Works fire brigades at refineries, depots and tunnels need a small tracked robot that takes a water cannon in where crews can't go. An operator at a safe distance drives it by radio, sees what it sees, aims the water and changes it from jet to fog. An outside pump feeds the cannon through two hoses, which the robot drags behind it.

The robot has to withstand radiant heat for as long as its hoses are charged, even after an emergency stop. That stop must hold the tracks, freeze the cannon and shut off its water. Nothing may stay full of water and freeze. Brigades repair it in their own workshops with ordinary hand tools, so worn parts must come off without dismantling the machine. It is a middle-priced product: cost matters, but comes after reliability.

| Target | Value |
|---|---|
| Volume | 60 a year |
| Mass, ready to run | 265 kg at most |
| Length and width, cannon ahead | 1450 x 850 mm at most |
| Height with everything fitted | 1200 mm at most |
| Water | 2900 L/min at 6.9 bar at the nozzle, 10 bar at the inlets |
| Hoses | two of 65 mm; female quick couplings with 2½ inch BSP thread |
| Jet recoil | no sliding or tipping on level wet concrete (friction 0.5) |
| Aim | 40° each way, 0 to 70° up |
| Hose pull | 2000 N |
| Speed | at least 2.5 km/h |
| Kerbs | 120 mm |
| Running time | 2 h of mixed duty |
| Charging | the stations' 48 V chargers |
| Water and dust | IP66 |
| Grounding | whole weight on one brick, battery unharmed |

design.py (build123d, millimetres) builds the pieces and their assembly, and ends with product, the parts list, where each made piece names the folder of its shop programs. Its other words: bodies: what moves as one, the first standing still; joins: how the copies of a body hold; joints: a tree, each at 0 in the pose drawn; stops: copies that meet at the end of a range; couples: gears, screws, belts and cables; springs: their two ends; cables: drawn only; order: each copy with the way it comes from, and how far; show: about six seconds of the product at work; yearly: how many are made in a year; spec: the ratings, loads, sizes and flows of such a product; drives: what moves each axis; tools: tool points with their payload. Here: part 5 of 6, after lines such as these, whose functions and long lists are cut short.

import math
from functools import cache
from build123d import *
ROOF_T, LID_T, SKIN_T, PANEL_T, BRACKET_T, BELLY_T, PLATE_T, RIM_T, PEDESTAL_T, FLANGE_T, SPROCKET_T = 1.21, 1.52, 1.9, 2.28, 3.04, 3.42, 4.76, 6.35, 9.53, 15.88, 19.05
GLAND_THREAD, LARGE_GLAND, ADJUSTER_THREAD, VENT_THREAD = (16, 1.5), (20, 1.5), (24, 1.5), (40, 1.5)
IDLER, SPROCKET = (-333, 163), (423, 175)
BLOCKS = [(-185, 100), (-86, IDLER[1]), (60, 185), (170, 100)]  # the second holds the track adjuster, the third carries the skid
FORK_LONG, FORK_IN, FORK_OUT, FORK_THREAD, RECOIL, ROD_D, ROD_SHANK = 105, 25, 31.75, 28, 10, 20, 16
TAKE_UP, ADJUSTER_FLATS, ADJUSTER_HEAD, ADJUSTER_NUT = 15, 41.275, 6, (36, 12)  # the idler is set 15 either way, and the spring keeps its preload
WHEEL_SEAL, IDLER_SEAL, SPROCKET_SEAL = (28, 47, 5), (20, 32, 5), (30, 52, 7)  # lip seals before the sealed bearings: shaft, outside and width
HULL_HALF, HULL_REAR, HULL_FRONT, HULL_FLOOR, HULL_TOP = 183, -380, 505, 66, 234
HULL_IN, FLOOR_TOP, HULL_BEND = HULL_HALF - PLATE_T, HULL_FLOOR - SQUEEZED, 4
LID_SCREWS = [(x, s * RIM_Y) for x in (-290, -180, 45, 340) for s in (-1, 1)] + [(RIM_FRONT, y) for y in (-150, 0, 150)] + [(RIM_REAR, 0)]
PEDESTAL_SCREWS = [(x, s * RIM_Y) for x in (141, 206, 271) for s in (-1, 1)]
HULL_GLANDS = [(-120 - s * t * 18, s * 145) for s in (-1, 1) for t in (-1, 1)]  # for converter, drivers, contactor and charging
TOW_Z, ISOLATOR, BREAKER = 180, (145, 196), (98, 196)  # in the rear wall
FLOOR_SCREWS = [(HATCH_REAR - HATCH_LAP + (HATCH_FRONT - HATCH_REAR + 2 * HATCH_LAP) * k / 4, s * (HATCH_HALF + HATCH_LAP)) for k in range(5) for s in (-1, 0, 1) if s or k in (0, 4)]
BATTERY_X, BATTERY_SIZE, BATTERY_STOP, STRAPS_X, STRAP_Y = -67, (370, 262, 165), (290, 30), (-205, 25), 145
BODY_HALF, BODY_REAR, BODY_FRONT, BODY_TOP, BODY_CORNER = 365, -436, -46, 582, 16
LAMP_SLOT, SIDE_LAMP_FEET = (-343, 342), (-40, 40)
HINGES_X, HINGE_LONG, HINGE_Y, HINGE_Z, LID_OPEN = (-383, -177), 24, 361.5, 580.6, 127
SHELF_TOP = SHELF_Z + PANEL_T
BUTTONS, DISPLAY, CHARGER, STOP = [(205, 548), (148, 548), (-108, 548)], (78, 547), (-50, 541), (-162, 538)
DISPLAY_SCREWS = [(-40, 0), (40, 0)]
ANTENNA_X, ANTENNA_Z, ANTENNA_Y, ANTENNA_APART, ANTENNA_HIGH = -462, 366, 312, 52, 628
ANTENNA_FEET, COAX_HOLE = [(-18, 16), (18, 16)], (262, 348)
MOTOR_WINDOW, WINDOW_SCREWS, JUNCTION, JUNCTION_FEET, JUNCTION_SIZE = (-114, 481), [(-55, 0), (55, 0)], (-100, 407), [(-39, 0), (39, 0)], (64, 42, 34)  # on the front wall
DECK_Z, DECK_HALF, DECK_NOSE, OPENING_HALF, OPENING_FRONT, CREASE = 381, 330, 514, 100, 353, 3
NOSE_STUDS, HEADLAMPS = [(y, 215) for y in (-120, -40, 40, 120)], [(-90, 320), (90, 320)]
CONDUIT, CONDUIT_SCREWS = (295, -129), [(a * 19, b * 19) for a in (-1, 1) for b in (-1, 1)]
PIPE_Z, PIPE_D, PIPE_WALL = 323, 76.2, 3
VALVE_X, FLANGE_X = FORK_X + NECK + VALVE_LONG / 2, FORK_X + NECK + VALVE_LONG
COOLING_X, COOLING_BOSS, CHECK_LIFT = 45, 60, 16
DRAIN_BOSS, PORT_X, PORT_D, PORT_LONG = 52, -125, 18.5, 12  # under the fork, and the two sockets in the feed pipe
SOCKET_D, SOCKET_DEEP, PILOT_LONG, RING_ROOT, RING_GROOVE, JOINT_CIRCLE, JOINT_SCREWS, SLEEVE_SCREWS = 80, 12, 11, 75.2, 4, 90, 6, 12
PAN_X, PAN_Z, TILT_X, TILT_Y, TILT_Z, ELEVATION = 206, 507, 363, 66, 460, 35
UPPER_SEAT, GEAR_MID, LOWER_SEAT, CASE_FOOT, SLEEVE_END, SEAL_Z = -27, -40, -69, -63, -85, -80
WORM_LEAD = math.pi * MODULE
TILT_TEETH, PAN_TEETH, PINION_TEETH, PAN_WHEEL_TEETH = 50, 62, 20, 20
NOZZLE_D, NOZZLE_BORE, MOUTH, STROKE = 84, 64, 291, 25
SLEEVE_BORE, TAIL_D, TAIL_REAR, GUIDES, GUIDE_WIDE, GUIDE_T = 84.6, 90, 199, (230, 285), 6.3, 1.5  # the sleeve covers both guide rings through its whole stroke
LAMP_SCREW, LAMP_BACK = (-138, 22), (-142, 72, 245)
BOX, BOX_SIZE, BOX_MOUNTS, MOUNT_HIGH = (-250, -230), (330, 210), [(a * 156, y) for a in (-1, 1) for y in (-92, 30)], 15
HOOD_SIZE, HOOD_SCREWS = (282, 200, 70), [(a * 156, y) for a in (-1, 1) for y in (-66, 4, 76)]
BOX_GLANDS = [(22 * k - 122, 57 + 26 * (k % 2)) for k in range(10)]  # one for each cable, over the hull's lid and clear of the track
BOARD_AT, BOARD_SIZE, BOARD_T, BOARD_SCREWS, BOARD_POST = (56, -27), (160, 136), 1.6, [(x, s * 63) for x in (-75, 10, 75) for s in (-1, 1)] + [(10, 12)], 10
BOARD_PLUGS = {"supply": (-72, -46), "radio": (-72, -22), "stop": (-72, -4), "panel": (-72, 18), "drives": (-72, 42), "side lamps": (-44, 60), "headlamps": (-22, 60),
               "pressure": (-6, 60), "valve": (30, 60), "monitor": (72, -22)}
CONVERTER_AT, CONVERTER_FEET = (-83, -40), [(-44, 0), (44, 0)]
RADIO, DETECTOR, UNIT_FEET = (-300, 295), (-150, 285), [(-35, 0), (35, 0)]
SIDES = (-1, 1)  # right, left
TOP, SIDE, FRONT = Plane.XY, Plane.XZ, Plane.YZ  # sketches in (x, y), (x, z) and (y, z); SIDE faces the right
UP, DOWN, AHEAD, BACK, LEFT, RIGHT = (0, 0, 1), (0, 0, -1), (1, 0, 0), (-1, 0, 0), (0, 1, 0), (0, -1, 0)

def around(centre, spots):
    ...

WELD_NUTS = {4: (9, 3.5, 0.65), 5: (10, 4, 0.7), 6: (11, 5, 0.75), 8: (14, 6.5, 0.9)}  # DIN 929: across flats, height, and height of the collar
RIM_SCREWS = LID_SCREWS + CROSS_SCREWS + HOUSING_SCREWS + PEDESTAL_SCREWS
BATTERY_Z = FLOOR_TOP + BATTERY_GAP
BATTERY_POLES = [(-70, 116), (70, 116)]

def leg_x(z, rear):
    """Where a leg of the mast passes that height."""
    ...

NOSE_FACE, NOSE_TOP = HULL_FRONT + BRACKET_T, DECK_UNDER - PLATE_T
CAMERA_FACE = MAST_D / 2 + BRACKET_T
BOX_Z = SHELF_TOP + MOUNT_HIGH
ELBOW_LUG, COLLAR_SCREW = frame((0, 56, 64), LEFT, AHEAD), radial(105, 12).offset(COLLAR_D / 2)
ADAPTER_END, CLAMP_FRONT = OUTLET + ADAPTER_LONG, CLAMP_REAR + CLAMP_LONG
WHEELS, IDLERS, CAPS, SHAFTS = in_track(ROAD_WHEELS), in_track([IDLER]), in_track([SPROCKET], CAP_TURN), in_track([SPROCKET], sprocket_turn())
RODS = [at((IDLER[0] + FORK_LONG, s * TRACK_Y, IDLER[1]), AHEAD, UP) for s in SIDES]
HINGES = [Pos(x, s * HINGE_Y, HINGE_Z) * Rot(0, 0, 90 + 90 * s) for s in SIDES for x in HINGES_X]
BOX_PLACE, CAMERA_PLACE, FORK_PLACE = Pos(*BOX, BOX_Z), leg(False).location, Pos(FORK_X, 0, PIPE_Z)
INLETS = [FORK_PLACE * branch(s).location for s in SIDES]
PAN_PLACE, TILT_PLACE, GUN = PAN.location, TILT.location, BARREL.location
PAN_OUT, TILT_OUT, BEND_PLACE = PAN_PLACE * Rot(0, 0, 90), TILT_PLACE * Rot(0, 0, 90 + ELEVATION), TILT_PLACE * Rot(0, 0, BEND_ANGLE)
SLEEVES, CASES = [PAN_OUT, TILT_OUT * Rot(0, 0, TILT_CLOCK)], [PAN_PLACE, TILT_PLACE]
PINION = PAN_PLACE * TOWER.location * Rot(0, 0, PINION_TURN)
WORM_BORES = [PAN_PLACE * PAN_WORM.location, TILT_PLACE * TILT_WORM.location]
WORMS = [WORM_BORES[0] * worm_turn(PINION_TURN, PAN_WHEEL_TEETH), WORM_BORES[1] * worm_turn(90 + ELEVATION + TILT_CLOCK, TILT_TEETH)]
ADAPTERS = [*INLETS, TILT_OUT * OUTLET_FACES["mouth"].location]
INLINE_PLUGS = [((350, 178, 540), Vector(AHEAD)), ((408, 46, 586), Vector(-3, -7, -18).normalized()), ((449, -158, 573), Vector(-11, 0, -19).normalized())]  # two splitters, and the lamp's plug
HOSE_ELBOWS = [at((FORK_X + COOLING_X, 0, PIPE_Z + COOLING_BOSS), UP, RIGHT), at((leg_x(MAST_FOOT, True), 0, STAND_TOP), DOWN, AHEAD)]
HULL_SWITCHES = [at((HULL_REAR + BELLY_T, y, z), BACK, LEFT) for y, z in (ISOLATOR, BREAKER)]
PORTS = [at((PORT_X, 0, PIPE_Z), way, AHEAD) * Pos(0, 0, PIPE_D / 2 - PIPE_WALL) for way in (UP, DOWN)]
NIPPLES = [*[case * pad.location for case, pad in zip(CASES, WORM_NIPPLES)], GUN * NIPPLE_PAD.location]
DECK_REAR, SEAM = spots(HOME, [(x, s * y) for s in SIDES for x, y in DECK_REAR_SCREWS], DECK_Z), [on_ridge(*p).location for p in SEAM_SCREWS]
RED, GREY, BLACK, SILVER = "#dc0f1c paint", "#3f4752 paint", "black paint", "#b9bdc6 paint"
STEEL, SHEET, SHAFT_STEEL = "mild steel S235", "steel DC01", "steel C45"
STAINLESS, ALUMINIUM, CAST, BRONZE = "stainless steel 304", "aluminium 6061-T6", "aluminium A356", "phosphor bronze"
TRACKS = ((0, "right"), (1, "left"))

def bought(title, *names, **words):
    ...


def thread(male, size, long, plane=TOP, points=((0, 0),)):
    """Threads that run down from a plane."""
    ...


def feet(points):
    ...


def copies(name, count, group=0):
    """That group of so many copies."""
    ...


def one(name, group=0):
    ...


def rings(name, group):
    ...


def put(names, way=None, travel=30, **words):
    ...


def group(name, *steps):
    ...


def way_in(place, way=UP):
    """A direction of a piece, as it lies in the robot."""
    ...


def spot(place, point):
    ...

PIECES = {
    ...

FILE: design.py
    **bought("fuse block 58 V 150 A", "Main fuse", finish="black plastic", grams=180),
    **bought("battery isolator switch with circuit breaker 58 V 100 A, IP67", "Isolator", finish="black plastic", grams=260, threads=thread(True, (30, 1.5), -14)),
    **bought("two-pole circuit breaker 58 V 15 A, push to reset, IP67", "Control breaker", finish="black plastic", grams=45, threads=thread(True, (12, 1), -12)),
    **bought("sealing panel nut M12 x 1", "Breaker nut", finish="black plastic", threads=thread(False, (12, 1), -5)),
    **bought("junction box with terminals and three cable entries, 60 V 10 A, IP67", "Junction box", finish="black plastic", grams=110),
    **bought("DC converter 48 V to 24 V 20 A with remote on", "Converter", finish="aluminium", grams=480, threads=feet(CONVERTER_FEET)),
    **bought("control and video radio 24 V 12 W, IP67", "Radio", finish="dark grey paint", grams=750, threads=feet(UNIT_FEET)),
    **bought("four-gas detector 24 V 3 W, IP67", "Gas detector", finish="light grey plastic", grams=650, threads=feet(UNIT_FEET)),
    **bought("spring-foot whip antenna 2.4 GHz", "Antenna", finish="#1b1f24 plastic", grams=330, threads=thread(True, GLAND_THREAD, 14)),
    **bought("camera 24 V 5 W, IP67", "Camera", finish="white paint", grams=520),
    **bought("camera 24 V 5 W, IP67", "Camera visor", finish="black plastic", grams=60),
    **bought("LED work lamp 24 V 40 W, IP67", "Work lamp", finish="#2d3238 paint", material="aluminium", grams=850, threads=thread(False, 8, -15, TOP.offset(CLAMP_FRONT), [LAMP_SCREW])),
    **bought("LED work lamp 24 V 40 W, IP67", "Lamp cover", finish="#f59a14 plastic", material="PC", grams=70),
    **bought("LED warning bar 24 V 6 W, IP67", "Side lamp", finish="#2a2e33 plastic", grams=110, threads=feet([(u, 0) for u in SIDE_LAMP_FEET])),
    **bought("LED headlamp 24 V 10 W, IP67", "Headlamp", finish="chrome", grams=150, threads=thread(True, GLAND_THREAD, 16)),
    **bought("metal push button switch 22 mm 48 V 3 A, IP67 front and back", "Push button", finish="stainless steel", grams=35, threads=thread(True, (22, 1), 16)),
    **bought("emergency stop switch 22 mm, two break contacts 48 V 3 A, IP67 front and back", "Stop button", finish="red plastic", grams=55, threads=thread(True, (22, 1), 16)),
    **bought("guard for a 22 mm stop button", "Stop guard", finish="yellow plastic", material="PC"),
    **bought("panel nut M22 x 1", "Button nut", finish="brass", threads=thread(False, (22, 1), -4)),
    **bought("charging socket 58 V 30 A with cap, IP67 front and back", "Charge socket", finish="chrome", grams=85, threads=thread(True, (30, 1.5), 16)),
    **bought("charging socket 58 V 30 A with cap, IP67 front and back", "Socket cap", finish="black plastic", grams=20),
    **bought("bulkhead connector, 19 poles 60 V 10 A, IP67", "Deck socket", finish="black plastic", grams=60, threads=thread(True, (30, 1.5), 10)),

    **bought("panel nut M30 x 1.5", "Socket nut", "Deck socket nut", "Isolator nut", finish="brass", threads=thread(False, (30, 1.5), -5)),
    **bought("inline connector 60 V 10 A, IP67", "Inline plug", finish="black plastic", grams=18),
    **bought("moulded Y cable connector, three ways, 60 V 10 A, IP67", "Cable splitter", finish="black plastic", grams=22),
    **bought("battery display 24 V 1 W, IP67 front and back", "Battery display", finish="#39434f plastic", grams=60, threads=thread(False, 3, -5, TOP, DISPLAY_SCREWS)),
    **bought("rubber mount 16 x 15 M5", "Box mount", finish="black rubber", grams=9, threads=thread(True, 5, 8) + thread(False, 5, 7, TOP.offset(MOUNT_HIGH))),
    **bought("hexagon post M3 x 10", "Board post", finish="brass", threads=thread(True, 3, 4.5) + thread(False, 3, 6, TOP.offset(BOARD_POST))),
    **bought("grommet 14 x 9", "Grommet", finish="grey rubber", material="rubber EPDM"),
    **bought("grommet 40 x 35", "Loom grommet", finish="black rubber", material="rubber EPDM"),
    **bought("GLAND M16", "Cable gland", finish="black plastic"),
    **bought("gland locknut M16 x 1.5", "Gland nut", finish="brass", material="brass", threads=thread(False, GLAND_THREAD, -4.5)),
    **bought("cable gland M20 x 1.5 for 7 to 13 mm, IP68", "Charging gland", finish="black plastic", material="PA6", threads=thread(True, LARGE_GLAND, 9)),
    **bought("gland locknut M20 x 1.5", "Charging gland nut", finish="brass", material="brass", threads=thread(False, LARGE_GLAND, -4.5)),
    **bought("membrane vent M40 x 1.5 with relief valve, opens at 50 mbar, IP67", "Hull vent", finish="aluminium", grams=70, threads=thread(True, VENT_THREAD, 12)),
    **bought("locknut M40 x 1.5", "Vent nut", finish="brass", material="brass", threads=thread(False, VENT_THREAD, -5)),
    **bought("rubber-coated pot magnet 22 x 6, M4 stud, 58 N", "Lid magnet", finish="black rubber", grams=11, threads=thread(True, 4, 6.5)),

    **bought("BEARING 6201", "Thrust bearing inner", "Thrust bearing outer"),
    **bought("BEARING 6804", "Worm bearing inner", "Worm bearing outer"),
    **bought("ball bearing 6204-2RS, 20 x 47 x 14", "Wheel bearing inner", "Wheel bearing outer", finish="steel", material="steel"),
    **bought("ball bearing 6002-2RS, 15 x 32 x 9", "Idler bearing inner", "Idler bearing outer", finish="steel", material="steel"),
    **bought("ball bearing 6205-2RS, 25 x 52 x 15", "Shaft bearing inner", "Shaft bearing outer", finish="steel", material="steel"),
    **bought("ball bearing 6916-2RS, 80 x 110 x 16", "Swivel bearing inner", "Swivel bearing outer", finish="steel", material="steel"),
    **bought("sintered bronze bush 12 x 16 x 8", "Pinion bush", finish="bronze", material="sintered bronze"),
    **bought("shaft seal 25 x 35 x 7", "Shaft seal", finish="black rubber", material="rubber NBR"),
    **{f"{name} seal": {"bought": "shaft seal {} x {} x {} with dust lip".format(*size), "finish": "black rubber", "material": "rubber NBR"}
       for name, size in (("Wheel", WHEEL_SEAL), ("Idler", IDLER_SEAL), ("Sprocket", SPROCKET_SEAL))},
    **bought("V-ring seal 100", "Dust seal", finish="black rubber", material="rubber NBR"),
    **bought("metal-cased wiper seal 100 x 110 x 7", "Pan seal", finish="black rubber", material="rubber NBR"),
    **bought("shaft seal 17 x 32 x 5", "Worm seal", finish="black rubber", material="rubber NBR"),
    **bought("guide strip, bronze-filled PTFE, 6.3 x 1.5", "Guide ring", finish="brown plastic", material="PTFE", flexible=True),
    **bought("ORING 75x3", "Adapter O-ring", "Pipe O-ring", "Swivel O-ring", material="rubber EPDM"),
    **bought("ORING 41x3", "Hull O-ring", material="rubber NBR"),
    **{name: {"bought": f"bonded washer {size}", "finish": "zinc steel", "material": "steel"} for name, size in (("Converter seal", "M5"), ("Frame seal", "M10"), ("Tow eye seal", "M16"))},
    **bought("ORING 79x3", "Nozzle O-ring", "Running O-ring", material="rubber EPDM"),
    **bought("circlip DIN 471 80", "Circlip", finish="steel", material="spring steel", flexible=True),
    **bought("circlip DIN 471 30", "Hub circlip", finish="stainless steel", material="stainless spring steel 301", flexible=True),
    **bought("circlip DIN 472 32", "Worm circlip", finish="steel", material="spring steel", flexible=True),
    **bought("key DIN 6885 8 x 7 x 40", "Shaft key", material="steel"),
    **bought("key DIN 6885 8 x 5 x 25", "Sleeve key", material="steel"),
    **bought("key DIN 6885 6 x 6 x 18", "Pinion key", material="steel"),
    **bought("ISO2338 2.5x24", "Hinge pin"),
    **bought("washer ISO 7093 M8", "Axle washer", "Torque washer", finish="blackened steel", material="steel"),
    **bought("washer ISO 7093 M10", "Grip washer", finish="stainless steel", material=STAINLESS),
    **bought("ISO2338 3x18", "Override pin"),
    **bought("ISO2338 8x20", "Arm dowel"),
    **bought("ISO7089 M8", "Pipe washer"),
    **bought("ISO7089 M12", "Idler washer"),
    **bought("ISO4032 M12", "Idler nut", finish="zinc steel"),
    **{f"{name} nut": {"bought": f"ISO4032 M{d}"} for d, names in {4: ("Conduit",), 5: ("Floor", "Mount"), 6: ("Strap", "Nose", "Tongue"), 8: ("Stand", "Pipe"), 16: ("Tow eye", "Preload")}.items() for name in names},
    **bought("ISO4035 M16", "Jam nut"),
    **bought("thin nut ISO 8675 M24 x 1.5", "Adjuster nut", finish="zinc steel", material="steel", threads=thread(False, ADJUSTER_THREAD, -ADJUSTER_NUT[1])),
    **{f"{name} nut": {"bought": f"weld nut DIN 929 M{d}", "finish": BLACK, "material": STAINLESS if name == "Bracket" else STEEL, "threads": thread(False, d, sum(WELD_NUTS[d][1:]), TOP.offset(WELD_NUTS[d][1]))}
       for d, names in {4: ("Flank", "Bracket"), 5: ("Deck", "Antenna bracket", "Wall"), 6: ("Rail",), 8: ("Axle", "Mast")}.items() for name in names},
    **{f"{name} stud": {"bought": f"weld stud ISO 13918 M{d} x {long}", "finish": "stainless steel", "material": STAINLESS, "threads": thread(True, d, long, TOP.offset(long))}
       for name, d, long in (("Floor", 5, 10), ("Strap", 6, 10), ("Nose", 6, 10), ("Stand", 8, 12), ("Pipe", 8, 16))},
    **bought("ISO4035 M16x1.5", "Antenna nut", "Headlamp nut"),
    **bought("ISO4026 M8x10", "Hub set screw"),
    **bought("ISO10642 M10x25", "Base screw"),
    **bought("ISO10642 M6x16", "Floor screw", finish="stainless steel"),
    **{name: {"bought": f"ISO4017 {size}"} for name, size in (("Arm bolt", "M8x25"), ("Frame bolt", "M10x40"), ("Skid bolt", "M12x60"), ("Valve bolt", "M16x80"))},
    **{f"{name} screw": {"bought": f"ISO4762 {size}", "finish": "stainless steel"} for size, names in {
        "M3x5": ("Collar",), "M3x6": ("Display", "Board"), "M4x12": ("Camera",), "M4x14": ("Sleeve",), "M4x16": ("Adapter", "Spigot"), "M5x8": ("Lug",), "M5x12": ("Actuator", "Bracket"), "M5x20": ("Handle",),
        "M5x70": ("Motor",), "M6x12": ("Hull lid", "Tongue"), "M6x14": ("Housing",), "M6x16": ("Cross member",), "M6x20": ("Pedestal",), "M6x25": ("Clamp", "Tilt housing"), "M6x30": ("Rod",),
        "M6x60": ("Pan housing",), "M8x16": ("Mast", "Torque"), "M8x20": ("Cap",), "M8x30": ("Sprocket",), "M8x45": ("Lamp",), "M8x160": ("Axle",), "M10x25": ("Quill",)}.items() for name in names},
    **{f"{name} screw": {"bought": f"ISO7380 {size}", "finish": "stainless steel"} for size, names in {
        "M4x8": ("Shroud",), "M4x10": ("Skirt", "Conduit", "Rail"), "M5x8": ("Hood", "Nose plate"), "M5x10": ("Antenna bracket", "Deck", "Shelf", "Wall"), "M5x12": ("Mount",), "M5x14": ("Converter",),
        "M6x10": ("Rail nose", "Guard"), "M8x16": ("Slide bar",), "M10x20": ("Frame",), "M10x40": ("Grip",)}.items() for name in names},
}


def on_sleeve(k):
    return [one("Swivel sleeve", k), *copies("Sleeve screw", SLEEVE_SCREWS, k), one("Swivel O-ring", k), *copies("Swivel bearing inner", 2, k), one("Sleeve key", k), one("Circlip", k)]


def on_worm(k):
    return [one(name, k) for name in ("Worm", "Thrust bearing inner", "Worm bearing inner", "Override nut", "Override pin")]


BODIES = {
    "hull": [],
    **{f"{side} sprocket": [one("Short segment", k), one("Long segment", k), one("Sprocket hub", k), one("Sprocket shaft", k), one("Hub set screw", k), one("Hub circlip", k), one("Drive quill", k), one("Quill screw", k),
                            *copies("Shaft key", 2, k), *copies("Sprocket screw", 6, k), *copies("Shaft bearing inner", 2, k)] for k, side in TRACKS},
    **{f"{side} wheel {n + 1}": [one("Road wheel", 3 * k + n), *copies("Wheel bearing outer", 2, 3 * k + n), *copies("Wheel seal", 2, 3 * k + n)] for k, side in TRACKS for n in range(3)},
    **{f"{side} recoil": [one("Idler fork", k), one("Push rod", k), one("Preload nut", k), one("Jam nut", k), one("Idler axle", k), *copies("Idler washer", 2, k), *copies("Idler nut", 2, k),
                          *copies("Idler bearing inner", 2, k), *copies("Idler spacer", 2, k)] for k, side in TRACKS},
    **{f"{side} idler": [one("Idler", k), *copies("Idler bearing outer", 2, k), *copies("Idler seal", 2, k)] for k, side in TRACKS},
    **{f"{side} lid": [f"{side.title()} lid-1", *copies("Hinge flap", 2, k)] for k, side in TRACKS},
    **{f"{side} check valve": [one("Check poppet", k)] for k, side in TRACKS},
    "main valve": ["Valve disc-1"],
    "pan pinion": ["Pinion shaft-1", "Pan wheel-1", *copies("Pinion key", 2)],
    "pan worm": [*on_worm(0), "Pan motor shaft-1"],
    "pan": [*on_sleeve(0), "Pan gear-1", "Pan elbow-1", "Return bend-1", *copies("Lug screw", 4), "Handle bracket-1", *copies("Handle screw", 2), "Grip washer-1", "Grip-1", "Grip screw-1", "Tilt housing-1",
            *copies("Tilt housing screw", 4), *copies("Swivel bearing outer", 2, 1), "Thrust bearing outer-2", "Worm bearing outer-2", "Tilt motor-1", *copies("Motor screw", 4, 1),
            "Worm circlip-2", "Worm seal-2", "Grease nipple-2", "Collar screw-1", "Cable splitter-1", "Running O-ring-2", "Drain valve-4"],
    "tilt worm": [*on_worm(1), "Tilt motor shaft-1"],
    "tilt": [*on_sleeve(1), "Tilt wheel-1", "Dust seal-1", "Outlet elbow-1", "Pressure gauge-1", "Outlet adapter-1", *copies("Adapter screw", JOINT_SCREWS, 2), "Adapter O-ring-3", "Nozzle washer-1",
             "Straightener-1", "Baffle stem-1", "Baffle-1", "Nozzle body-1", *copies("Nozzle O-ring", 2), "Lamp clamp-1", "Clamp cap-1", *copies("Clamp screw", 2), "Actuator bracket-1",
             *copies("Bracket screw", 2), "Tongue nut-1", "Tongue screw-1", "Nozzle actuator-1", *copies("Actuator screw", 3), "Cable splitter-2", "Inline plug-1", "Work lamp-1", "Lamp cover-1", "Lamp screw-1", *copies("Guide ring", 2)],
    "pattern": ["Pattern sleeve-1", "Actuator rod-1", "Rod spacer-1", "Rod screw-1", "Grease nipple-3", "Nipple cap-1"],
}

WELDED_ON = {  # nuts, studs and pins
    "Hull rim-1": copies("Blind nut", len(RIM_SCREWS)),
    "Hull belly-1": [*[one("Blind nut", len(RIM_SCREWS) + n) for n in range(len(FLOOR_SCREWS))], *copies("Nose stud", 4)],
    "Floor plate-1": [*copies("Floor stud", 8), *copies("Strap stud", 4)],
    "Hull lid-1": [*copies("Stand stud", 4), *copies("Pipe stud", 2)],
    "Cross member-1": [*copies("Flank nut", 8), *copies("Deck nut", 4)],
    "Seam strap-1": copies("Deck nut", 2, 2),
    "Nose-1": copies("Rail nut", 2),
    "Rear panel-1": copies("Antenna bracket nut", 4),
    "Front wall-1": copies("Wall nut", 4),
    **{one("Hull side", k): [one("Torque pin", k)] for k, _ in TRACKS},
    "Camera bracket-1": copies("Bracket nut", 8),
    **{one("Inner plate", k): copies("Axle nut", 3, k) for k, _ in TRACKS},
    **{f"{side.title()} mast stand-1": copies("Mast nut", 4)[k::2] for k, side in TRACKS},
}

# Screws and nuts are set with threadlocker, and pipe threads with sealant
JOINS = [
    # MIG seams in steel
    *[[a, one("Hull side", k), "weld"] for k in range(2) for a in ("Hull belly-1", "Hull rim-1", one("Shaft boss", k), *copies("Hull boss", len(BLOCKS), k))],
    ["Tow doubler-1", "Hull belly-1", "weld"], *[[gusset, "Rear panel-1", "weld"] for gusset in copies("Housing gusset", 2)], *[[stop, "Floor plate-1", "weld"] for stop in copies("Battery stop", 2)],
    *[[standoff, f"{side.title()} outer plate-1", "weld"] for k, side in TRACKS for standoff in copies("Guard standoff", 2, k)],
    *[[host, fastener, "weld"] for host, fasteners in WELDED_ON.items() for fastener in fasteners],
    ["Hull belly-1", "Hull rim-1", "weld"], ["Nose-1", "Nose plate-1", "weld"], ["Seam strap-1", "Right deck-1", "weld"], ["Control strip-1", "Rear panel-1", "weld"],
    *[[one("Well wall", k), "Hull lid-1", "weld"] for k in range(2)],
    *[[f"{side.title()} housing side-1", other, "weld"] for k, side in TRACKS for other in (one("Side panel", k), one("Shelf", k), "Front wall-1", "Control strip-1", "Rear panel-1", *copies("Hinge leaf", 2, k))],
    *[[f"{side.title()} lid-1", flap, "weld"] for k, side in TRACKS for flap in copies("Hinge flap", 2, k)],
    # TIG seams in stainless steel and aluminium
    *[["Mast hoop-1", one(name), "weld"] for name in ("Mast foot", "Upper brace", "Middle brace", "Lower brace", "Cross tube", "Camera bracket")],
    *[["Cross tube-1", plug, "weld"] for plug in copies("Tube plug", 2)], *[["Mast foot-1", post, "weld"] for post in copies("Lid post", 2)],
    ["Pipe flange-1", "Pipe foot-1", "weld"], ["Pipe flange-1", "Feed pipe-1", "weld"], ["Feed pipe-1", "Pipe spigot-1", "weld"], ["Pan elbow-1", "Return bend-1", "weld"],
    *[["Feed pipe-1", socket, "weld"] for socket in copies("Pipe socket", 2)], *[["Box hood-1", side, "weld"] for side in copies("Hood side", 2)],
    # Bearing seats
    *[[one(f"{name} bearing {ring}", 2 * k + end), one(seat, k), "press"] for name, count, seats in (("Wheel", 6, ("Wheel axle", "Road wheel")), ("Idler", 2, ("Idler axle", "Idler")))
      for ring, seat in zip(("inner", "outer"), seats) for k in range(count) for end in range(2)],
    *[[ring, one(shaft, k), "press"] for name, shaft in (("Shaft bearing inner", "Sprocket shaft"), ("Swivel bearing inner", "Swivel sleeve")) for k in range(2) for ring in copies(name, 2, k)],
    *[[one("Shaft bearing outer", 2 * k + end), one(seat, k), "press"] for k in range(2) for end, seat in enumerate(("Bearing cap", "Seal housing"))],
    *[[one("Swivel bearing outer", 2 * k), one(seat), "press"] for k, seat in enumerate(("Pan housing", "Tilt housing"))],  # the lower rings slide, so each head lifts off after four screws
    *[[one(f"{name} bearing inner", k), one("Worm", k), "press"] for name in ("Thrust", "Worm") for k in range(2)],
    *[[one("Worm seal", k), one(seat), "press"] for k, seat in enumerate(("Pan housing", "Tilt housing"))], ["Pan seal-1", "Pan housing-1", "press"],
    *[[one("Shaft seal", k), one("Seal housing", k), "press"] for k in range(2)],
    *[[seal, one(wheel, k), "press"] for name, wheel, count in (("Wheel seal", "Road wheel", 6), ("Idler seal", "Idler", 2)) for k in range(count) for seal in copies(name, 2, k)],
    *[[one("Sprocket seal", 2 * k + end), one(seat, k), "press"] for k in range(2) for end, seat in enumerate(("Bearing cap", "Seal housing"))],
    *[[one("Torque bush", k), one("Torque arm", k), "press"] for k in range(2)], *[[dowel, one("Drive motor", k), "press"] for k in range(2) for dowel in copies("Arm dowel", 2, k)],
    ["Pan wheel-1", "Pinion shaft-1", "press"], ["Straightener-1", "Nozzle body-1", "press"], *[[one("Hose ferrule", k), one("Hose elbow", k), "crimp"] for k in range(2)],
    *[[one("Hinge pin", k), one("Hinge leaf", k), "press"] for k in range(4)],
    ["Pinion bush-1", "Pan housing-1", "press"], ["Pinion bush-2", "Tower cap-1", "press"], ["Tower cap-1", "Pan housing-1", "press"],
    *[[one("Override pin", k), one("Override nut", k), "press"] for k in range(2)],
    ["Dust seal-1", "Outlet elbow-1", "press"], ["Nipple cap-1", "Grease nipple-3", "press"],  # stretched on
    ["Battery pad-1", "Floor plate-1", "glue"], *[[reflector, "Rear panel-1", "glue"] for reflector in copies("Reflector", 2)],
    ["Lamp clamp-1", "Nozzle body-1", "clamp"], ["Clamp cap-1", "Nozzle body-1", "clamp"],
]


def joint(name, kind, on, place, axis=None, span=None, **words):
    return {"name": name, "type": kind, "on": on, "moves": name, "at": list(place.position), "axis": list(axis or way_in(place)), **({"range": list(span)} if span else {}), **words}


PAN_RANGE, HIGHEST = 45, 80
JOINTS = [
    joint("pan", "hinge", "hull", PAN_PLACE, span=(-PAN_RANGE, PAN_RANGE)),
    joint("tilt", "hinge", "pan", TILT_PLACE, span=(-ELEVATION, HIGHEST - ELEVATION)),
    joint("pattern", "slide", "tilt", GUN * Pos(0, 0, sum(GUIDES) / 2), span=(0, STROKE)),
    joint("pan pinion", "hinge", "hull", PINION * Pos(0, 0, GEAR_MID)),
    joint("pan worm", "hinge", "hull", WORMS[0]),
    joint("tilt worm", "hinge", "pan", WORMS[1]),
    joint("main valve", "hinge", "hull", Pos(VALVE_X, 0, PIPE_Z), LEFT, (0, 90)),
    *[joint(f"{side} sprocket", "hinge", "hull", SHAFTS[k], LEFT) for k, side in TRACKS],
    *[joint(f"{side} wheel {n + 1}", "hinge", "hull", WHEELS[3 * k + n], LEFT) for k, side in TRACKS for n in range(3)],
    *[joint(f"{side} recoil", "slide", "hull", RODS[k], span=(0, RECOIL)) for k, side in TRACKS],
    *[joint(f"{side} idler", "hinge", f"{side} recoil", IDLERS[k], LEFT) for k, side in TRACKS],
    *[joint(f"{side} lid", "hinge", "hull", HINGES[2 * k], way_in(HINGES[2 * k], AHEAD), (0, LID_OPEN), holds_by="hand") for k, side in TRACKS],  # a magnet holds it shut, its weight open
    *[joint(f"{side} check valve", "slide", "hull", INLETS[k], way_in(INLETS[k], DOWN), (0, CHECK_LIFT), holds_by="load") for k, side in TRACKS],
]

STOPS = [{"joint": name, "at": value, "between": list(pair)} for name, value, pair in [
    *[("pattern", end, ("Actuator rod-1", "Nozzle actuator-1")) for end in (0, STROKE)],
    *[(f"{side} recoil", 0, (one("Preload nut", k), one("Track adjuster", k))) for k, side in TRACKS],
    *[(f"{side} recoil", RECOIL, (one("Push rod", k), one("Track adjuster", k))) for k, side in TRACKS],
    *[(f"{side} lid", end, (f"{side.title()} lid-1", other)) for _, side in TRACKS for end, other in ((0, "Control strip-1"), (LID_OPEN, f"{side.title()} housing side-1"))],
    *[(f"{side} check valve", end, (one("Check poppet", k), one("Check valve", k))) for k, side in TRACKS for end in (0, CHECK_LIFT)],
]]

COUPLES = [
    {"follows": "pan pinion", "drive": "pan", "ratio": -PAN_TEETH / PINION_TEETH, "between": ["Pinion shaft-1", "Pan gear-1"]},
    {"follows": "pan worm", "drive": "pan pinion", "ratio": -PAN_WHEEL_TEETH, "between": ["Worm-1", "Pan wheel-1"]},
    {"follows": "tilt worm", "drive": "tilt", "ratio": -TILT_TEETH, "between": ["Worm-2", "Tilt wheel-1"]},
    *[{"follows": f"{side} {name}", "drive": f"{side} sprocket", "between": [wheel, one("Short segment", k)], "belt": one("Track", k)}
      for k, side in TRACKS for name, wheel in [("idler", one("Idler", k)), *[(f"wheel {n + 1}", one("Road wheel", 3 * k + n)) for n in range(3)]]],
]

DRIVES = [
    *[{"joint": f"{side} sprocket", "by": [one("Drive motor", k), one("Drive quill", k)], "rated": 150, "peak": 200, "speed": 450, "brake": True} for k, side in TRACKS],  # 2.7 kN; hoses and rolling ask 2.3
    {"joint": "pan", "by": ["Pan motor-1", "Pan motor shaft-1"], "rated": 50, "peak": 70, "speed": 23},
    {"joint": "tilt", "by": ["Tilt motor-1", "Tilt motor shaft-1"], "rated": 80, "peak": 110, "speed": 10, "brake": True},
    {"joint": "pattern", "by": ["Nozzle actuator-1", "Actuator rod-1"], "rated": 1200, "peak": 1500, "speed": 8},  # the jet and both O-rings ask 630 N, and with the guide rings 890
    {"joint": "main valve", "by": ["Main valve-1", "Valve disc-1"], "rated": 50, "peak": 60, "speed": 12},
]


def welded(host, *parts):
    """A sheet with its nuts and studs: each part is a list of copies, and the way they come from."""
    return group(f"{host} welded", put(host), *[put(names, way, 20) for names, way in parts])


def bearing_steps(name, k, out):
    """At each end of a wheel: bearing, spacer, and the lip seal, packed with grease."""
    return [put(piece, out * (1 - 2 * end)) for end in range(2) for piece in (rings(f"{name} bearing", 2 * k + end), one(f"{name} spacer", 2 * k + end), one(f"{name} seal", 2 * k + end))]


def track_steps(k, side):
    out = Vector(0, SIDES[k], 0)
    radial, blocks = way_in(SHAFTS[k], AHEAD), copies("Frame block", len(BLOCKS), k)
    inner, outer = one("Inner plate", k), f"{side.title()} outer plate-1"
    return [
        *[group(one("wheel", n), put(one("Wheel axle", n)), put(one("Road wheel", n), out, 140), *bearing_steps("Wheel", n, out)) for n in range(3 * k, 3 * k + 3)],
        group(f"{side} idler set", put(one("Idler axle", k)), put(one("Idler", k), out, 75), *bearing_steps("Idler", k, out * 1.5)),
        group(f"{side} tensioner", put(one("Idler fork", k)), put(one("Push rod", k), AHEAD), put(one("Recoil spring", k), AHEAD, 220), put(one("Track adjuster", k), AHEAD, 130),
              put(one("Adjuster nut", 2 * k), AHEAD, 110), put(f"@{side} idler set", BACK, 70),
              *[put(one(name, 2 * k + end), out * (1 - 2 * end)) for end in range(2) for name in ("Idler washer", "Idler nut")]),
        group(f"{side} shaft", put(one("Sprocket shaft", k)), put(one("Shaft key", 2 * k), radial, 10), put(one("Sprocket hub", k), out, 95), put(one("Hub set screw", k), way_in(SHAFTS[k], LEFT)),
              put(one("Hub circlip", k), out, 45), put([one("Short segment", k), one("Long segment", k)], out, 80), put(copies("Sprocket screw", 6, k), out, 35), put(one("Sprocket seal", 2 * k), out),
              put(one("Sprocket seal", 2 * k + 1), -out, 150), put(rings("Shaft bearing", 2 * k), out), put(rings("Shaft bearing", 2 * k + 1), -out, 140),
              put(one("Bearing cap", k), out), put(one("Seal housing", k), -out, 150), put(one("Shaft seal", k), -out, 105), put(one("Shaft key", 2 * k + 1), radial, 10)),
        welded(inner, (WELDED_ON[inner], -out)), welded(outer, (copies("Guard standoff", 2, k), out)),
        group(f"{side} track frame", put(f"@{inner} welded"), put(f"@{side} shaft", out, 120), put(copies("Cap screw", 3, 2 * k + 1), -out), put(one("Hull O-ring", k), -out, 110),
              put(blocks, out), put(f"@{outer} welded", out, 40), put([*copies("Frame screw", len(BLOCKS), k), *copies("Cap screw", 3, 2 * k)], out),
              put(one("Track skid", k), UP), put(one("Skid bush", k), DOWN, 150), put(one("Skid bolt", k), DOWN, 150),
              put(f"@{side} tensioner", BACK, 175), put(one("Slide bar", k), DOWN, 110), put(one("Slide bar screw", 2 * k), out), put(one("Slide bar screw", 2 * k + 1), -out),
              *[put(nut, path=[[run, 0, 0], [0, 0, 90]]) for nut, run in ((one("Adjuster nut", 2 * k + 1), 58), (one("Preload nut", k), 30), (one("Jam nut", k), 16))],
              put([f"@{wheel}" for wheel in copies("wheel", 3, k)], DOWN, 90), put(copies("Axle washer", 3, k), out), put(copies("Axle screw", 3, k), out, 165),
              put(one("Track", k), in_place="wound")),  # the endless band is levered on from the side before the rear road wheel goes in
        put(f"@{side} track frame", out, 130), *[put(copies(name, len(BLOCKS), k), path=[list(-out * 65), [-30, 0, 0], [0, 0, 150]]) for name in ("Frame seal", "Frame bolt")],
        group(f"{side} arm", put(one("Torque arm", k)), put(one("Torque bush", k), out)),
        group(f"{side} drive", put([one("Drive motor", k), one("Drive quill", k)]), put(copies("Arm dowel", 2, k), out), put(f"@{side} arm", out), put(copies("Arm bolt", 4, k), out)),
        put(f"@{side} drive", path=[list(-out * 95), [-6, 0, 0], [0, 0, 165]]),  # onto the shaft and the torque pin
        put(one("Quill screw", k), path=[list(-out * 50), [0, 0, 90]]), *[put(one(name, k), path=[list(-out * 22), [0, 0, -120]]) for name in ("Torque washer", "Torque screw")],
    ]


def swivel_steps(k, name, elbow, gear):
    """The sleeve, housing, bearings and gear go onto the elbow from behind."""
    back, radial = way_in(CASES[k], DOWN), way_in(SLEEVES[k], AHEAD)
    return [
        group(f"{name} sleeve", put(one("Swivel sleeve", k)), put(one("Swivel O-ring", k), -back, 10)),
        group(f"{name} case", put(f"{name.title()} housing-1"), put(rings("Swivel bearing", 2 * k), back, 55), *[put("Pinion bush-1", UP, 70), put("Pan seal-1", UP)] * (k == 0)),
        *elbow, put(f"@{name} sleeve", back), put(copies("Sleeve screw", SLEEVE_SCREWS, k), back, 100), put(f"@{name} case", back, 95),
        put(one("Sleeve key", k), path=[list(radial * 3), list(back * 60)]), put(gear, back, 65), put(rings("Swivel bearing", 2 * k + 1), back, 40), put(one("Circlip", k), back),
    ]


def worm_steps(k, name):
    back = way_in(WORMS[k], DOWN)
    across = max((way_in(WORMS[k], way) for way in (LEFT, RIGHT)), key=way_in(WORM_BORES[k], BACK).dot)
    return [put(one("Worm", k), back, 135, lead=WORM_LEAD, at=list(WORMS[k].position)), put(rings("Worm bearing", k), back), put(rings("Thrust bearing", k), -back, 35),
            put(one("Worm circlip", k), -back), put(one("Worm seal", k), -back), put(one("Override nut", k), -back), put(one("Override pin", k), across, 20),
            put([f"{name} motor-1", f"{name} motor shaft-1"], back), put(copies("Motor screw", 4, k), back, 175), put(one("Grease nipple", k), way_in(NIPPLES[k]), 12)]


def adapter_steps(k, adapter):
    out = way_in(ADAPTERS[k])
    return [group(one("adapter", k), put(adapter), put(one("Adapter O-ring", k), -out, 10)), put("@" + one("adapter", k), out), put(copies("Adapter screw", JOINT_SCREWS, k), out, 55)]


def both_sides(name, count, travel=30):
    return [put(copies(name, count, k), (0, s, 0), travel) for k, s in enumerate(SIDES)]


def nested(steps):
    """Groups are built aside, before the steps that use them."""
    aside = [built for step in steps if "group" in step for built in [*nested([s for s in step["steps"] if "group" in s]), {**step, "steps": [s for s in step["steps"] if "group" not in s]}]]
    return aside + [step for step in steps if "group" not in step]


ALONG, ABOVE = way_in(GUN), way_in(GUN, LEFT)
ORDER = nested([
    welded("Hull rim-1", (WELDED_ON["Hull rim-1"], UP)), welded("Hull belly-1", (WELDED_ON["Hull belly-1"][:-4], DOWN), (copies("Nose stud", 4), AHEAD), (["Tow doubler-1"], AHEAD)),
    *[welded(one("Hull side", k), (WELDED_ON[one("Hull side", k)], (0, -s, 0))) for k, s in enumerate(SIDES)],
    group("hull tub", put("@Hull belly-1 welded"), put("@Hull side-1 welded", RIGHT), put("@Hull side-2 welded", LEFT), *both_sides("Hull boss", len(BLOCKS)), *both_sides("Shaft boss", 1),
          put("@Hull rim-1 welded", UP)),
    put("@hull tub"), put("Tow eye seal-1", BACK), put("Tow eye-1", BACK), put("Tow eye nut-1", path=[[25, 0, 0], [15, 0, 0], [0, 0, 100]]),
    put(["Isolator-1", "Control breaker-1"], path=[[60, 0, 0], [0, -25, 0], [0, 0, 120]]), put(["Isolator nut-1", "Breaker nut-1"], BACK, 35),
    *track_steps(0, "right"), *track_steps(1, "left"),
    welded("Floor plate-1", ([*WELDED_ON["Floor plate-1"], *copies("Battery stop", 2)], UP)),
    group("floor", put("@Floor plate-1 welded"), put(["Floor gasket-1", "Battery pad-1"], UP), put([*copies("Motor driver", 2), "Contactor-1", "Main fuse-1"], UP), put(copies("Floor nut", 8), UP, 80),
          put("Battery-1", UP, 40), put(copies("Battery strap", 2), UP, 180), put(copies("Strap nut", 4), UP, 190), put("Bilge plug-1", DOWN)),
    put("@floor", DOWN, 200), put(copies("Floor screw", len(FLOOR_SCREWS)), DOWN),
    welded("Hull lid-1", ([*WELDED_ON["Hull lid-1"], *copies("Well wall", 2)], UP)),
    group("hull cover", put("@Hull lid-1 welded"), put([*copies("Cable gland", 3), "Charging gland-1", "Hull vent-1"], UP),
          put([*copies("Gland nut", 3), "Charging gland nut-1", "Vent nut-1"], DOWN)),
    put("Hull gasket-1", UP), put("@hull cover", UP, 70), put(copies("Hull lid screw", len(LID_SCREWS)), UP, 150),

    group("monitor foot", put("Monitor base-1"), put("Running O-ring-1", UP), put("Drain cock-1", AHEAD), put("Blanking plug-1", RIGHT), put("Pedestal-1", DOWN), put(copies("Base screw", 4), DOWN)),
    put("@monitor foot", UP, 130), put(copies("Pedestal screw", len(PEDESTAL_SCREWS)), UP, 150),
    welded("Cross member-1", (copies("Flank nut", 4), LEFT), (copies("Flank nut", 4, 1), RIGHT), (copies("Deck nut", 4), DOWN)),
    put("@Cross member-1 welded", UP, 130), put(copies("Cross member screw", 2), UP, 160), put("Loom grommet-1", AHEAD),
    group("pipe weldment", put("Pipe foot-1"), put("Pipe flange-1", UP), put("Feed pipe-1", AHEAD), put("Pipe spigot-1", AHEAD), put("Pipe socket-1", UP), put("Pipe socket-2", DOWN)),
    group("feed line", put("@pipe weldment"), put("Pipe O-ring-1", AHEAD, 10), put("Pressure sensor-1", UP), put("Drain valve-2", DOWN)),
    put("@feed line", path=[[-13, 0, 0], [0, 0, 200]]),
    *[put(screws, path=[[-20, 0, 0], [0, s * 60, 0], [0, 0, 200]]) for s, screws in zip(SIDES, (copies("Spigot screw", JOINT_SCREWS)[4:], copies("Spigot screw", 4)))],
    put(copies("Pipe washer", 2), UP), put(copies("Pipe nut", 2), UP),
    put(["Main valve-1", "Valve disc-1"], BACK),
    *[group(one("hose end", k), put(one("Hose elbow", k)), put(one("Hose ferrule", k), way_in(HOSE_ELBOWS[k], AHEAD))) for k in range(2)],
    group("inlets", put("Y-piece-1"), put("@hose end-1", UP), put("Drain valve-1", DOWN), *[step for k in range(2) for step in (
        *adapter_steps(k, one("Thread adapter", k)), put([one("Check valve", k), one("Check poppet", k)], way_in(INLETS[k]), 65), put(one("Hose washer", k), way_in(INLETS[k])),
        put([one("Coupling", k), *copies("Coupling catch", 3, k)], way_in(INLETS[k])))]),
    put("@inlets", path=[[-6, 0, 0], [0, 0, 200]]), put(copies("Valve bolt", 4), AHEAD, 85),

    welded("Camera bracket-1", (copies("Bracket nut", 2), way_in(CAMERA_PLACE, BACK)), (copies("Bracket nut", 8)[2:5], LEFT), (copies("Bracket nut", 8)[5:], RIGHT)),
    welded("Mast foot-1", (copies("Lid post", 2), UP)), *[welded(f"{side.title()} mast stand-1", (copies("Mast nut", 4)[k::2], DOWN)) for k, side in TRACKS],
    group("mast weldment", put("Mast hoop-1"), put(["Upper brace-1"], path=[[0, 0, -150], [0, 60, 0]]), put(["Middle brace-1"], path=[[0, 0, -150], [0, 60, 0]]),
          put(["Lower brace-1"], path=[[0, 0, -150], [0, 60, 0]]), put("Cross tube-1", LEFT, 130), *both_sides("Tube plug", 1),
          put("@Camera bracket-1 welded", AHEAD), put("@Mast foot-1 welded", DOWN, 110)),
    group("mast", put("@mast weldment"), *both_sides("Sprinkler elbow", 1), put(copies("Sprinkler", 2), UP), put(["Camera-1", "Camera visor-1"], AHEAD),
          put(copies("Camera screw", 2), way_in(CAMERA_PLACE, AHEAD)), put("Camera shroud-1", way_in(CAMERA_PLACE), 150), *both_sides("Shroud screw", 3), put(copies("Lid magnet", 2), UP),
          put("Drain valve-3", DOWN)),
    put(["@Right mast stand-1 welded", "@Left mast stand-1 welded"], UP, 170), put(copies("Stand nut", 4), UP), put("@mast", UP), put(copies("Mast screw", 4), UP), put("@hose end-2", path=[[0, 0, -16], [-120, 0, 0]]),

    welded("Rear panel-1", (WELDED_ON["Rear panel-1"], AHEAD), (copies("Housing gusset", 2), (1, 0, 1))), welded("Front wall-1", (WELDED_ON["Front wall-1"], BACK)),
    group("housing weldment", put("@Rear panel-1 welded"), put("Control strip-1", BACK), *[step for k, side in TRACKS for step in (
        group(f"{side} flank", put(f"{side.title()} housing side-1"), put(one("Side panel", k), path=[[20, -SIDES[k] * 20, 0]]), put(copies("Hinge leaf", 2, k), (0, -SIDES[k], 0))),
        put(f"@{side} flank", (0, SIDES[k], 0)), put(one("Shelf", k), path=[[0, 0, -80]]))], put("@Front wall-1 welded", AHEAD)),
    group("hood", put("Box hood-1"), *both_sides("Hood side", 1)),
    group("controller", put("Box base-1"), put([one("Cable gland", k) for k in range(3, 3 + len(BOX_GLANDS))], DOWN), put("Converter-1", UP), put(copies("Converter seal", 2), DOWN), put(copies("Converter screw", 2), DOWN),
          put(copies("Board post", len(BOARD_SCREWS)), UP), put("Controller board-1", UP), put(copies("Board screw", len(BOARD_SCREWS)), UP), put("Box gasket-1", UP, 50), put("@hood", UP, 75), put(copies("Hood screw", len(HOOD_SCREWS)), UP)),
    group("housing", put("@housing weldment"), put("Stop guard-1", BACK), put([*copies("Push button", 3), "Stop button-1", "Battery display-1"], BACK, 50), put(["Charge socket-1", "Socket cap-1"], BACK, 40),
          put([*copies("Button nut", 4), "Socket nut-1", *copies("Display screw", 2)], AHEAD, 50), put([*copies("Grommet", 2), *copies("Reflector", 2)], BACK), put(copies("Antenna bracket", 2), BACK), put(copies("Antenna bracket screw", 4), BACK, 60),
          *[put(one("Side lamp", k), path=[[0, -s * 40, 0], [0, 0, 300]]) for k, s in enumerate(SIDES)], put(["Radio-1", "Gas detector-1"], UP, 280), put(copies("Shelf screw", 8), DOWN),
          put(copies("Box mount", 4), UP, 290), put(copies("Mount nut", 4), DOWN)),
    put("@housing", UP, 840), put(copies("Housing screw", 2), UP, 360),
    put("@controller", path=[[0, 0, 60], [26, 0, 0], [0, 0, 260]]), put(copies("Mount screw", 4), UP, 270), *both_sides("Skirt screw", 2), put(copies("Antenna", 4), UP), put(copies("Antenna nut", 4), DOWN),
    *[step for k, side in TRACKS for step in (
        group(f"{side} cover", put(f"{side.title()} lid-1"), put(copies("Hinge flap", 2, k), DOWN)), put(f"@{side} cover", path=[[0, 0, 8], [0, SIDES[k] * 400, 0]]),
        put(copies("Hinge pin", 2, k), path=[[-HINGE_LONG - 2, 0, 0], [0, SIDES[k] * 28, 10]]))],

    group("nose weldment", put("Nose-1"), put("Rail nut-1", LEFT, 18), put("Rail nut-2", RIGHT, 18), put("Nose plate-1", UP)),
    group("front", put("@nose weldment"), put(copies("Headlamp", 2), AHEAD), put(copies("Headlamp nut", 2), BACK)),
    put("@front", AHEAD, 110), put(copies("Nose nut", 4), AHEAD),
    group("deck weldment", put("Right deck-1"), put("Seam strap-1", DOWN), put(WELDED_ON["Seam strap-1"], DOWN)),
    group("right deck set", put("@deck weldment"), put("Conduit plate-1", UP), put(copies("Conduit screw", 4), UP), put(copies("Conduit nut", 4), DOWN), put("Deck socket-1", UP), put("Deck socket nut-1", DOWN)),
    put("@right deck set", path=[[0, 0, 30], [0, -360, 0]]), put("Left deck-1", path=[[0, 0, 10], [0, 360, 0]]), put([*copies("Nose plate screw", 6), *copies("Deck screw", 4)], UP),
    put(copies("Deck screw", 2, 2), way_in(SEAM[0])),
    put("Right rail-1", RIGHT, 80), put("Left rail-1", LEFT, 80), *both_sides("Rail screw", 2), *both_sides("Rail nose screw", 1),
    put(["Window cover-1", "Junction box-1"], AHEAD), put(copies("Wall screw", 4), AHEAD, 45),

    group("swan neck", put("Pan elbow-1"), put("Return bend-1", LEFT), put("Collar screw-1", way_in(PAN_OUT * COLLAR_SCREW.location)), put("Drain valve-4", DOWN), put("Running O-ring-2", RIGHT)),
    group("pinion", put("Pinion shaft-1"), put("Pinion key-1", way_in(PINION, AHEAD), 10), put("Pinion key-2", way_in(PINION, BACK), 10), put("Pan wheel-1", UP, 35)),
    group("cap", put("Tower cap-1"), put("Pinion bush-2", DOWN)),
    group("pan head", *swivel_steps(0, "pan", [put("@swan neck")], "Pan gear-1"), put("@pinion", UP, 65), put("@cap", UP), *worm_steps(0, "Pan")),
    put("@pan head", UP, 60), put(copies("Pan housing screw", 4), UP, 65),
    group("tilt head", *swivel_steps(1, "tilt", [put("Outlet elbow-1"), put("Dust seal-1", LEFT)], "Tilt wheel-1"), *worm_steps(1, "Tilt"), *adapter_steps(2, "Outlet adapter-1"), put("Pressure gauge-1", ABOVE)),
    put("@tilt head", path=[[0, -26, 0], [120, 0, 0]]), put(copies("Tilt housing screw", 4), LEFT),
    put("Handle bracket-1", UP), put(copies("Handle screw", 2), UP), put("Grip screw-1", RIGHT, 45), put("Grip washer-1", LEFT), put("Grip-1", LEFT),
    put("Lug screw-1", BACK), put(copies("Lug screw", 4)[1:], way_in(BEND_PLACE, LEFT)),

    group("stem", put("Straightener-1"), put("Baffle stem-1", ALONG)),
    group("barrel", put("Nozzle body-1"), put("@stem", -ALONG, 190), *[put(ring, ALONG, 70) for ring in ("Guide ring-1", *copies("Nozzle O-ring", 2), "Guide ring-2")], put("Pattern sleeve-1", ALONG, 100),
          put("Grease nipple-3", way_in(NIPPLES[2])), put("Nipple cap-1", way_in(NIPPLES[2]))),
    group("tongue set", put("Tongue screw-1"), put("Tongue nut-1", -ABOVE)),
    group("pusher", put("Actuator bracket-1"), put(["Nozzle actuator-1", "Actuator rod-1"], ALONG, 100), put(copies("Actuator screw", 3), -ALONG), put("@tongue set", ABOVE)),
    put("Nozzle washer-1", ALONG), put("@barrel", ALONG), put("Baffle-1", ALONG), put("Lamp clamp-1", ABOVE, 60), put("Clamp cap-1", -ABOVE, 60),
    put(copies("Clamp screw", 2), -ABOVE), put("Rod spacer-1", ABOVE), put("@pusher", ABOVE), put(copies("Bracket screw", 2), ABOVE, 70), put("Rod screw-1", ABOVE, 35),
    put(["Work lamp-1", "Lamp cover-1"], ALONG), put("Lamp screw-1", -ALONG, 50), put("Cable splitter-1", UP, 20), put("Cable splitter-2", LEFT, 20), put("Inline plug-1", RIGHT, 20),
    put("Right guard-1", RIGHT), put("Left guard-1", LEFT), *both_sides("Guard screw", 2),
])


def cable(d, finish, *route, body="hull", bend=5):
    """A run through corners, each rounded to so many diameters. A name in the route says which body carries what follows; between two bodies it hangs free."""
    corners = []
    for item in route:
        if isinstance(item, str):
            body = item
        else:
            corners.append((body, Vector(item)))
    points = [p for _, p in corners]
    ways = [(b - a).normalized() for a, b in zip(points, points[1:])]
    through = [(*corners[0], ways[0])]
    for k, (body, p) in enumerate(corners[1:-1], 1):
        room = min((points[n] - p).length * (0.9 if n in (0, len(points) - 1) else 0.48) for n in (k - 1, k + 1))
        back = min(room, bend * d * max(math.tan(math.radians(ways[k - 1].get_angle(ways[k])) / 2), 0.3))
        for way, side, neighbour in ((ways[k - 1], -1, corners[k - 1]), (ways[k], 1, corners[k + 1])):
            if neighbour[0] == body and (p + way * side * back - through[-1][1]).length > d / 2:
                through.append((body, p + way * side * back, way))
    through.append((*corners[-1], ways[-1]))
    return {"d": d, "finish": finish, "through": [[body, [round(v, 1) for v in p], [round(v, 3) for v in way]] for body, p, way in through]}

def from_board(plug, gland, low, high=388):
    """From a plug of the board over to a gland of the box, and down through it."""
    start, (x, y) = spot(BOX_PLACE, (*around(BOARD_AT, [BOARD_PLUGS[plug]])[0], RIM_T + BOARD_POST + BOARD_T)), around(BOX, BOX_GLANDS)[gland]
    return [start, (start.X, start.Y, high), (x, y, high), (x, y, low)]


def into_hull(gland, high, low):
    return [(*HULL_GLANDS[gland], high), (*HULL_GLANDS[gland], low)]


def on_gun(*points):
    return [spot(GUN, p) for p in points]


def plug_end(k, along):
    return Vector(INLINE_PLUGS[k][0]) + INLINE_PLUGS[k][1] * along


def coax(s, t):
    foot, hole, socket = s * ANTENNA_Y + t * ANTENNA_APART / 2, s * COAX_HOLE[0] + 1.7 * t, (RADIO[1] + 15 * t, SHELF_TOP + 50 - 15 * s)
    inside = [(-414, hole, COAX_HOLE[1]), (-412, -190, 400 + 3 * t), (-412, 240, 400 + 3 * t)] if s < 0 else [(-420, hole, COAX_HOLE[1])]
    return cable(3, "#e2c3ae plastic", (ANTENNA_X, foot, ANTENNA_Z - 24), (ANTENNA_X, foot, ANTENNA_Z - 51 - 2 * s * t), (ANTENNA_X, hole, ANTENNA_Z - 51 - 2 * s * t),
                 (ANTENNA_X, hole, COAX_HOLE[1]), *inside, (-398, *socket), (RADIO[0] - 77, *socket))


PLUS, MINUS = ((BATTERY_X + BATTERY_SIZE[0] / 2 + 14, y, BATTERY_Z + z) for y, z in BATTERY_POLES[::-1])
LEAD, RED_LEAD, GLANDS = "black rubber", "red rubber", around(BOX, BOX_GLANDS)
FUSE_TOP, CONTACTOR_TOP, DRIVER_Z, CONVERTER_TOP = FLOOR_TOP + 44, FLOOR_TOP + 76, FLOOR_TOP + 18, BOX_Z + RIM_T + 34
ISOLATOR_IN, ISOLATOR_OUT = (spot(HULL_SWITCHES[0], (u, 0, -62)) for u in (14, -14))
BREAKER_BACK, JUNCTION_FACE, BEHIND_BOX = HULL_REAR + BELLY_T + 44, BODY_FRONT + JUNCTION_SIZE[2], -118


def up_from_box(plug, gland, high):
    """Out of a gland, and up between the box and the mast's stand."""
    return [*from_board(plug, gland, 278), (GLANDS[gland][0], BEHIND_BOX, 278), (GLANDS[gland][0], BEHIND_BOX, high)]


def motor_lead(d, finish, s, column, row):
    """One of the four from a drive motor to its driver. Two by two, they loop back beside the battery."""
    inner, outer, high, low, rear = s * (128 + 8 * column), s * (156 + 8 * column), SPROCKET[1] + 8 * row, 110 - 8 * row, 36 - 8 * row
    end = DRIVER_Z + 2 - 8 * row
    return cable(d, finish, (173, inner, high), (152, inner, high), (105, outer, high), (rear, outer, high), (rear, outer, low), (108, outer, low), (168, inner, end), (190, inner, end))


def supply_wire(finish, row, pin):
    """From the converter to one pin of the board's Mini-Fit plug."""
    x, y, z = from_board("supply", 0, 0)[0] + Vector(5.5 * row - 2.75, 4.2 * pin - 6.3, 0)
    back, top = x - 36 - 11 * row, CONVERTER_TOP + 18 + 6 * row
    return cable(3, finish, (back, y + 8, CONVERTER_TOP), (back, y + 8, top), (x, y, top), (x, y, z))


# 48 V, 100 A: battery > 150 A back-up fuse > isolator with its 100 A breaker > contactor (single wires of 16 mm2) > both motor drivers (10 mm2).
# Each driver feeds its motor's 47 A peak by three single wires of 10 mm2, and its Hall sensors and brake by a cable of their own.
# 48 V, 15 A: isolator > control breaker > converter (2 x 1.5 mm2, for 11 A at full load). Isolator and breaker are worked from outside, at the hull's rear.
# 58 V, 30 A: charging socket > the battery's BMS, by 2 x 4 mm2 through an M20 gland.
# 24 V, 20 A: converter > controller board by seven single wires of 1.5 mm2, and one that switches it on. Each branch has its fuse on the board.
# The board's bridges drive pan motor, tilt motor and nozzle actuator, and open the tilt brake; its switches drive work lamp, side lamps and headlamps.
# The monitor's cable runs to the junction box, which feeds the pan motor and the lead to the head; two splitters branch that to tilt motor, nozzle actuator and work lamp.
# Both absolute encoders, the valve, radio, gas detector, display and both drivers hang on the board's CAN bus; the radio feeds the camera; the pressure sensor has an input of its own.
# All other cables have several cores. Those to the floor plate lie in long loops, so that it can be let down.
# The stop button drops the contactor and two relays in series on the board: the brakes of tracks and tilt close, pan and nozzle stand, and the valve, left without power, shuts. Lamps, radio and camera stay on.
# The board reads the rail behind each relay, and closes them again only if neither has welded and a resistor has charged the bridges' capacitors. A transistor switches the valve on after that.
CABLES = [
    cable(8, RED_LEAD, PLUS, (165, 60, PLUS[2]), (331, 10, 195), (331, 0, FUSE_TOP)),
    cable(8, RED_LEAD, (269, 0, FUSE_TOP), (269, 0, 222), (150, 20, 222), (150, 144, 222), (10, 144, 158), (-60, 161, 158), (-225, 161, 158), (-275, 159, 196), ISOLATOR_IN),
    cable(8, RED_LEAD, ISOLATOR_OUT, (-284, 131, 196), (-250, 160, 146), (-60, 161, 146), (10, 144, 146), (140, 144, 208), (140, 20, 208), (213, -12, 208), (213, 0, CONTACTOR_TOP)),
    *[cable(7, RED_LEAD, (187, s * 2, CONTACTOR_TOP), (184, s * 4, 173), (142, s * 30, 165), (144, s * 73, DRIVER_Z), (190, s * 73, DRIVER_Z)) for s in SIDES],
    *[cable(7, LEAD, MINUS, (160, -70, 182), (158, s * 93, DRIVER_Z + 4), (190, s * 93, DRIVER_Z + 4)) for s in SIDES],
    cable(4, RED_LEAD, ISOLATOR_OUT, (-288, 131, 204), (-288, BREAKER[0] + 5, 206), (BREAKER_BACK, BREAKER[0] + 5, 206)),
    cable(4, LEAD, MINUS, (146, -76, 200), (146, -143, 200), (10, -143, 146), (-60, -160, 146), (-298, -160, 146), (-298, BREAKER[0] - 7, 214), (BREAKER_BACK, BREAKER[0] - 7, 206)),
    *[motor_lead(7, "orange rubber", s, *place) for s in SIDES for place in ((0, 0), (1, 0), (0, 1))],
    *[motor_lead(6, LEAD, s, 1, 1) for s in SIDES],
    cable(5, LEAD, (340, -80, DRIVER_Z), (362, -80, DRIVER_Z), (362, 80, DRIVER_Z), (340, 80, DRIVER_Z)),
    cable(12, LEAD, (BATTERY_X - BATTERY_SIZE[0] / 2, 50, 126), (-304, 50, 126), (-304, 145, 126), *into_hull(3, CHARGER[1], 126)[::-1], (-290, 70, CHARGER[1]), (-290, *CHARGER), (BODY_REAR + 30, *CHARGER)),
    cable(7, LEAD, (GLANDS[1][0], -265, CONVERTER_TOP), (GLANDS[1][0], -265, 398), (*GLANDS[1], 398), (*GLANDS[1], 264), (-300, -160, 264), (-230, -162, 264), (-170, -180, 264), (-170, -180, 314), *into_hull(0, 314, 186),
          (-286, -145, 186), (-286, BREAKER[0], 186), (BREAKER_BACK, BREAKER[0], 186)),
    *[supply_wire(finish, row, pin) for row, finishes in enumerate(([LEAD] * 4, [RED_LEAD] * 3 + ["yellow rubber"])) for pin, finish in enumerate(finishes)],
    cable(5, LEAD, *from_board("drives", 3, 256), (-260, -170, 256), (-135, -172, 256), (-128, -170, 304), *into_hull(1, 304, 118), (140, -143, 118), (200, -125, 112), (362, -125, 112), (362, -125, DRIVER_Z - 2),
          (340, -125, DRIVER_Z - 2)),
    cable(5, LEAD, *up_from_box("stop", 0, 490), (-356, STOP[0] - 4, STOP[1]), (BODY_REAR + 42, STOP[0] - 4, STOP[1])),
    cable(5, LEAD, (BODY_REAR + 42, STOP[0] + 4, STOP[1]), (-340, STOP[0] + 6, STOP[1]), (-160, -120, 500), *into_hull(2, 500, 118), (132, 143, 118), (132, 52, 100), (200, 52, FLOOR_TOP + 9), (200, 33, FLOOR_TOP + 9)),
    cable(5, LEAD, *up_from_box("panel", 2, 505), (-330, DISPLAY[0], 505), (-385, *DISPLAY), (BODY_REAR + 22, *DISPLAY)),
    cable(3, LEAD, (BODY_REAR + 22, DISPLAY[0] + 24, DISPLAY[1]), (-390, DISPLAY[0] + 24, DISPLAY[1]), (-390, BUTTONS[1][0] - 4, BUTTONS[1][1]), (BODY_REAR + 30, BUTTONS[1][0] - 4, BUTTONS[1][1])),
    cable(3, LEAD, (BODY_REAR + 30, BUTTONS[1][0] + 4, BUTTONS[1][1]), (-390, BUTTONS[1][0] + 4, BUTTONS[1][1]), (-390, *BUTTONS[0]), (BODY_REAR + 30, *BUTTONS[0])),
    cable(3, LEAD, (BODY_REAR + 22, DISPLAY[0] - 24, DISPLAY[1]), (-392, DISPLAY[0] - 24, DISPLAY[1] + 8), (-392, BUTTONS[2][0], BUTTONS[2][1] + 6), (BODY_REAR + 30, *BUTTONS[2])),
    cable(6, LEAD, *up_from_box("valve", 6, 345), (-226, BEHIND_BOX, 394), (-205, 193, 394), (-205, 193, 345), (VALVE_X + 50, 193, 345)),
    cable(6, LEAD, *up_from_box("radio", 8, 410), (-225, 190, 410), (-260, 222, 390), (-260, RADIO[1] - 35, 390)),
    cable(4, LEAD, (-260, 295, SHELF_TOP + 90), (-260, 295, 440), (-170, 285, 440), (-170, 285, SHELF_TOP + 100)),
    cable(4, LEAD, (-290, 280, SHELF_TOP + 90), (-290, 280, 500), (leg_x(530, False) - 22, 6, 530), (leg_x(588, False) - 22, 6, 588), (leg_x(604, False) - 17, 15, 604),
          (leg_x(622, False) - 12, 20, 622), (leg_x(645, False) - 3, 23, 645), spot(CAMERA_PLACE, (-2, 23, 12)), spot(CAMERA_PLACE, (CAMERA_FACE, 19, 12))),
    cable(5, LEAD, *up_from_box("side lamps", 4, 426), (-343, -346, 426), (-343, -346, SHELF_TOP + 42)),
    cable(4, LEAD, (-310, -346, SHELF_TOP + 42), (-310, -346, 495), (-310, 346, 495), (-310, 346, SHELF_TOP + 42)),
    cable(5, LEAD, *from_board("headlamps", 5, 266), (-215, -128, 266), (-125, -122, 266), (-70, -132, 316), (440, -132, 316), (465, HEADLAMPS[0][0] - 3, HEADLAMPS[0][1]),
          (NOSE_FACE - 16, HEADLAMPS[0][0] - 3, HEADLAMPS[0][1])),
    cable(4, LEAD, (NOSE_FACE - 16, HEADLAMPS[0][0] + 3, HEADLAMPS[0][1]), (465, HEADLAMPS[0][0] + 3, HEADLAMPS[0][1]), (465, *HEADLAMPS[1]), (NOSE_FACE - 16, *HEADLAMPS[1])),
    cable(5, LEAD, *from_board("pressure", 9, 288, 380), (-140, -104, 290), (PORT_X, -66, 310), (PORT_X, -62, 462), (PORT_X, 0, 462), spot(PORTS[0], (0, 0, PORT_LONG + 56))),
    cable(9, LEAD, *from_board("monitor", 7, 262, 398), (-140, -120, 280), (-80, -120, 326), (*CONDUIT, 322), (*CONDUIT, DECK_Z + BRACKET_T - 24)),
    cable(14, "#d8481c rubber", (*CONDUIT, DECK_Z + BRACKET_T + 5), (272, -129, 412), (210, -129, 431), (140, -129, 418), (60, -129, 399), (18, -118, 398), (JUNCTION_FACE, -118, 398), bend=12),
    cable(6, LEAD, (JUNCTION_FACE, -98, 416), (22, -98, 416), (22, -98, 441)),
    cable(7, LEAD, (JUNCTION_FACE, -78, 412), (24, -66, 414), (44, -64, 480), (108, -66, 530), (146, -84, 536), (208, -78, 552), (232, -66, 606), "pan", (228, -38, 646), (226, 28, 650), (188, 78, 646),
          (196, 158, 662), (262, 172, 655), (280, 178, 540), plug_end(0, -27), bend=12),
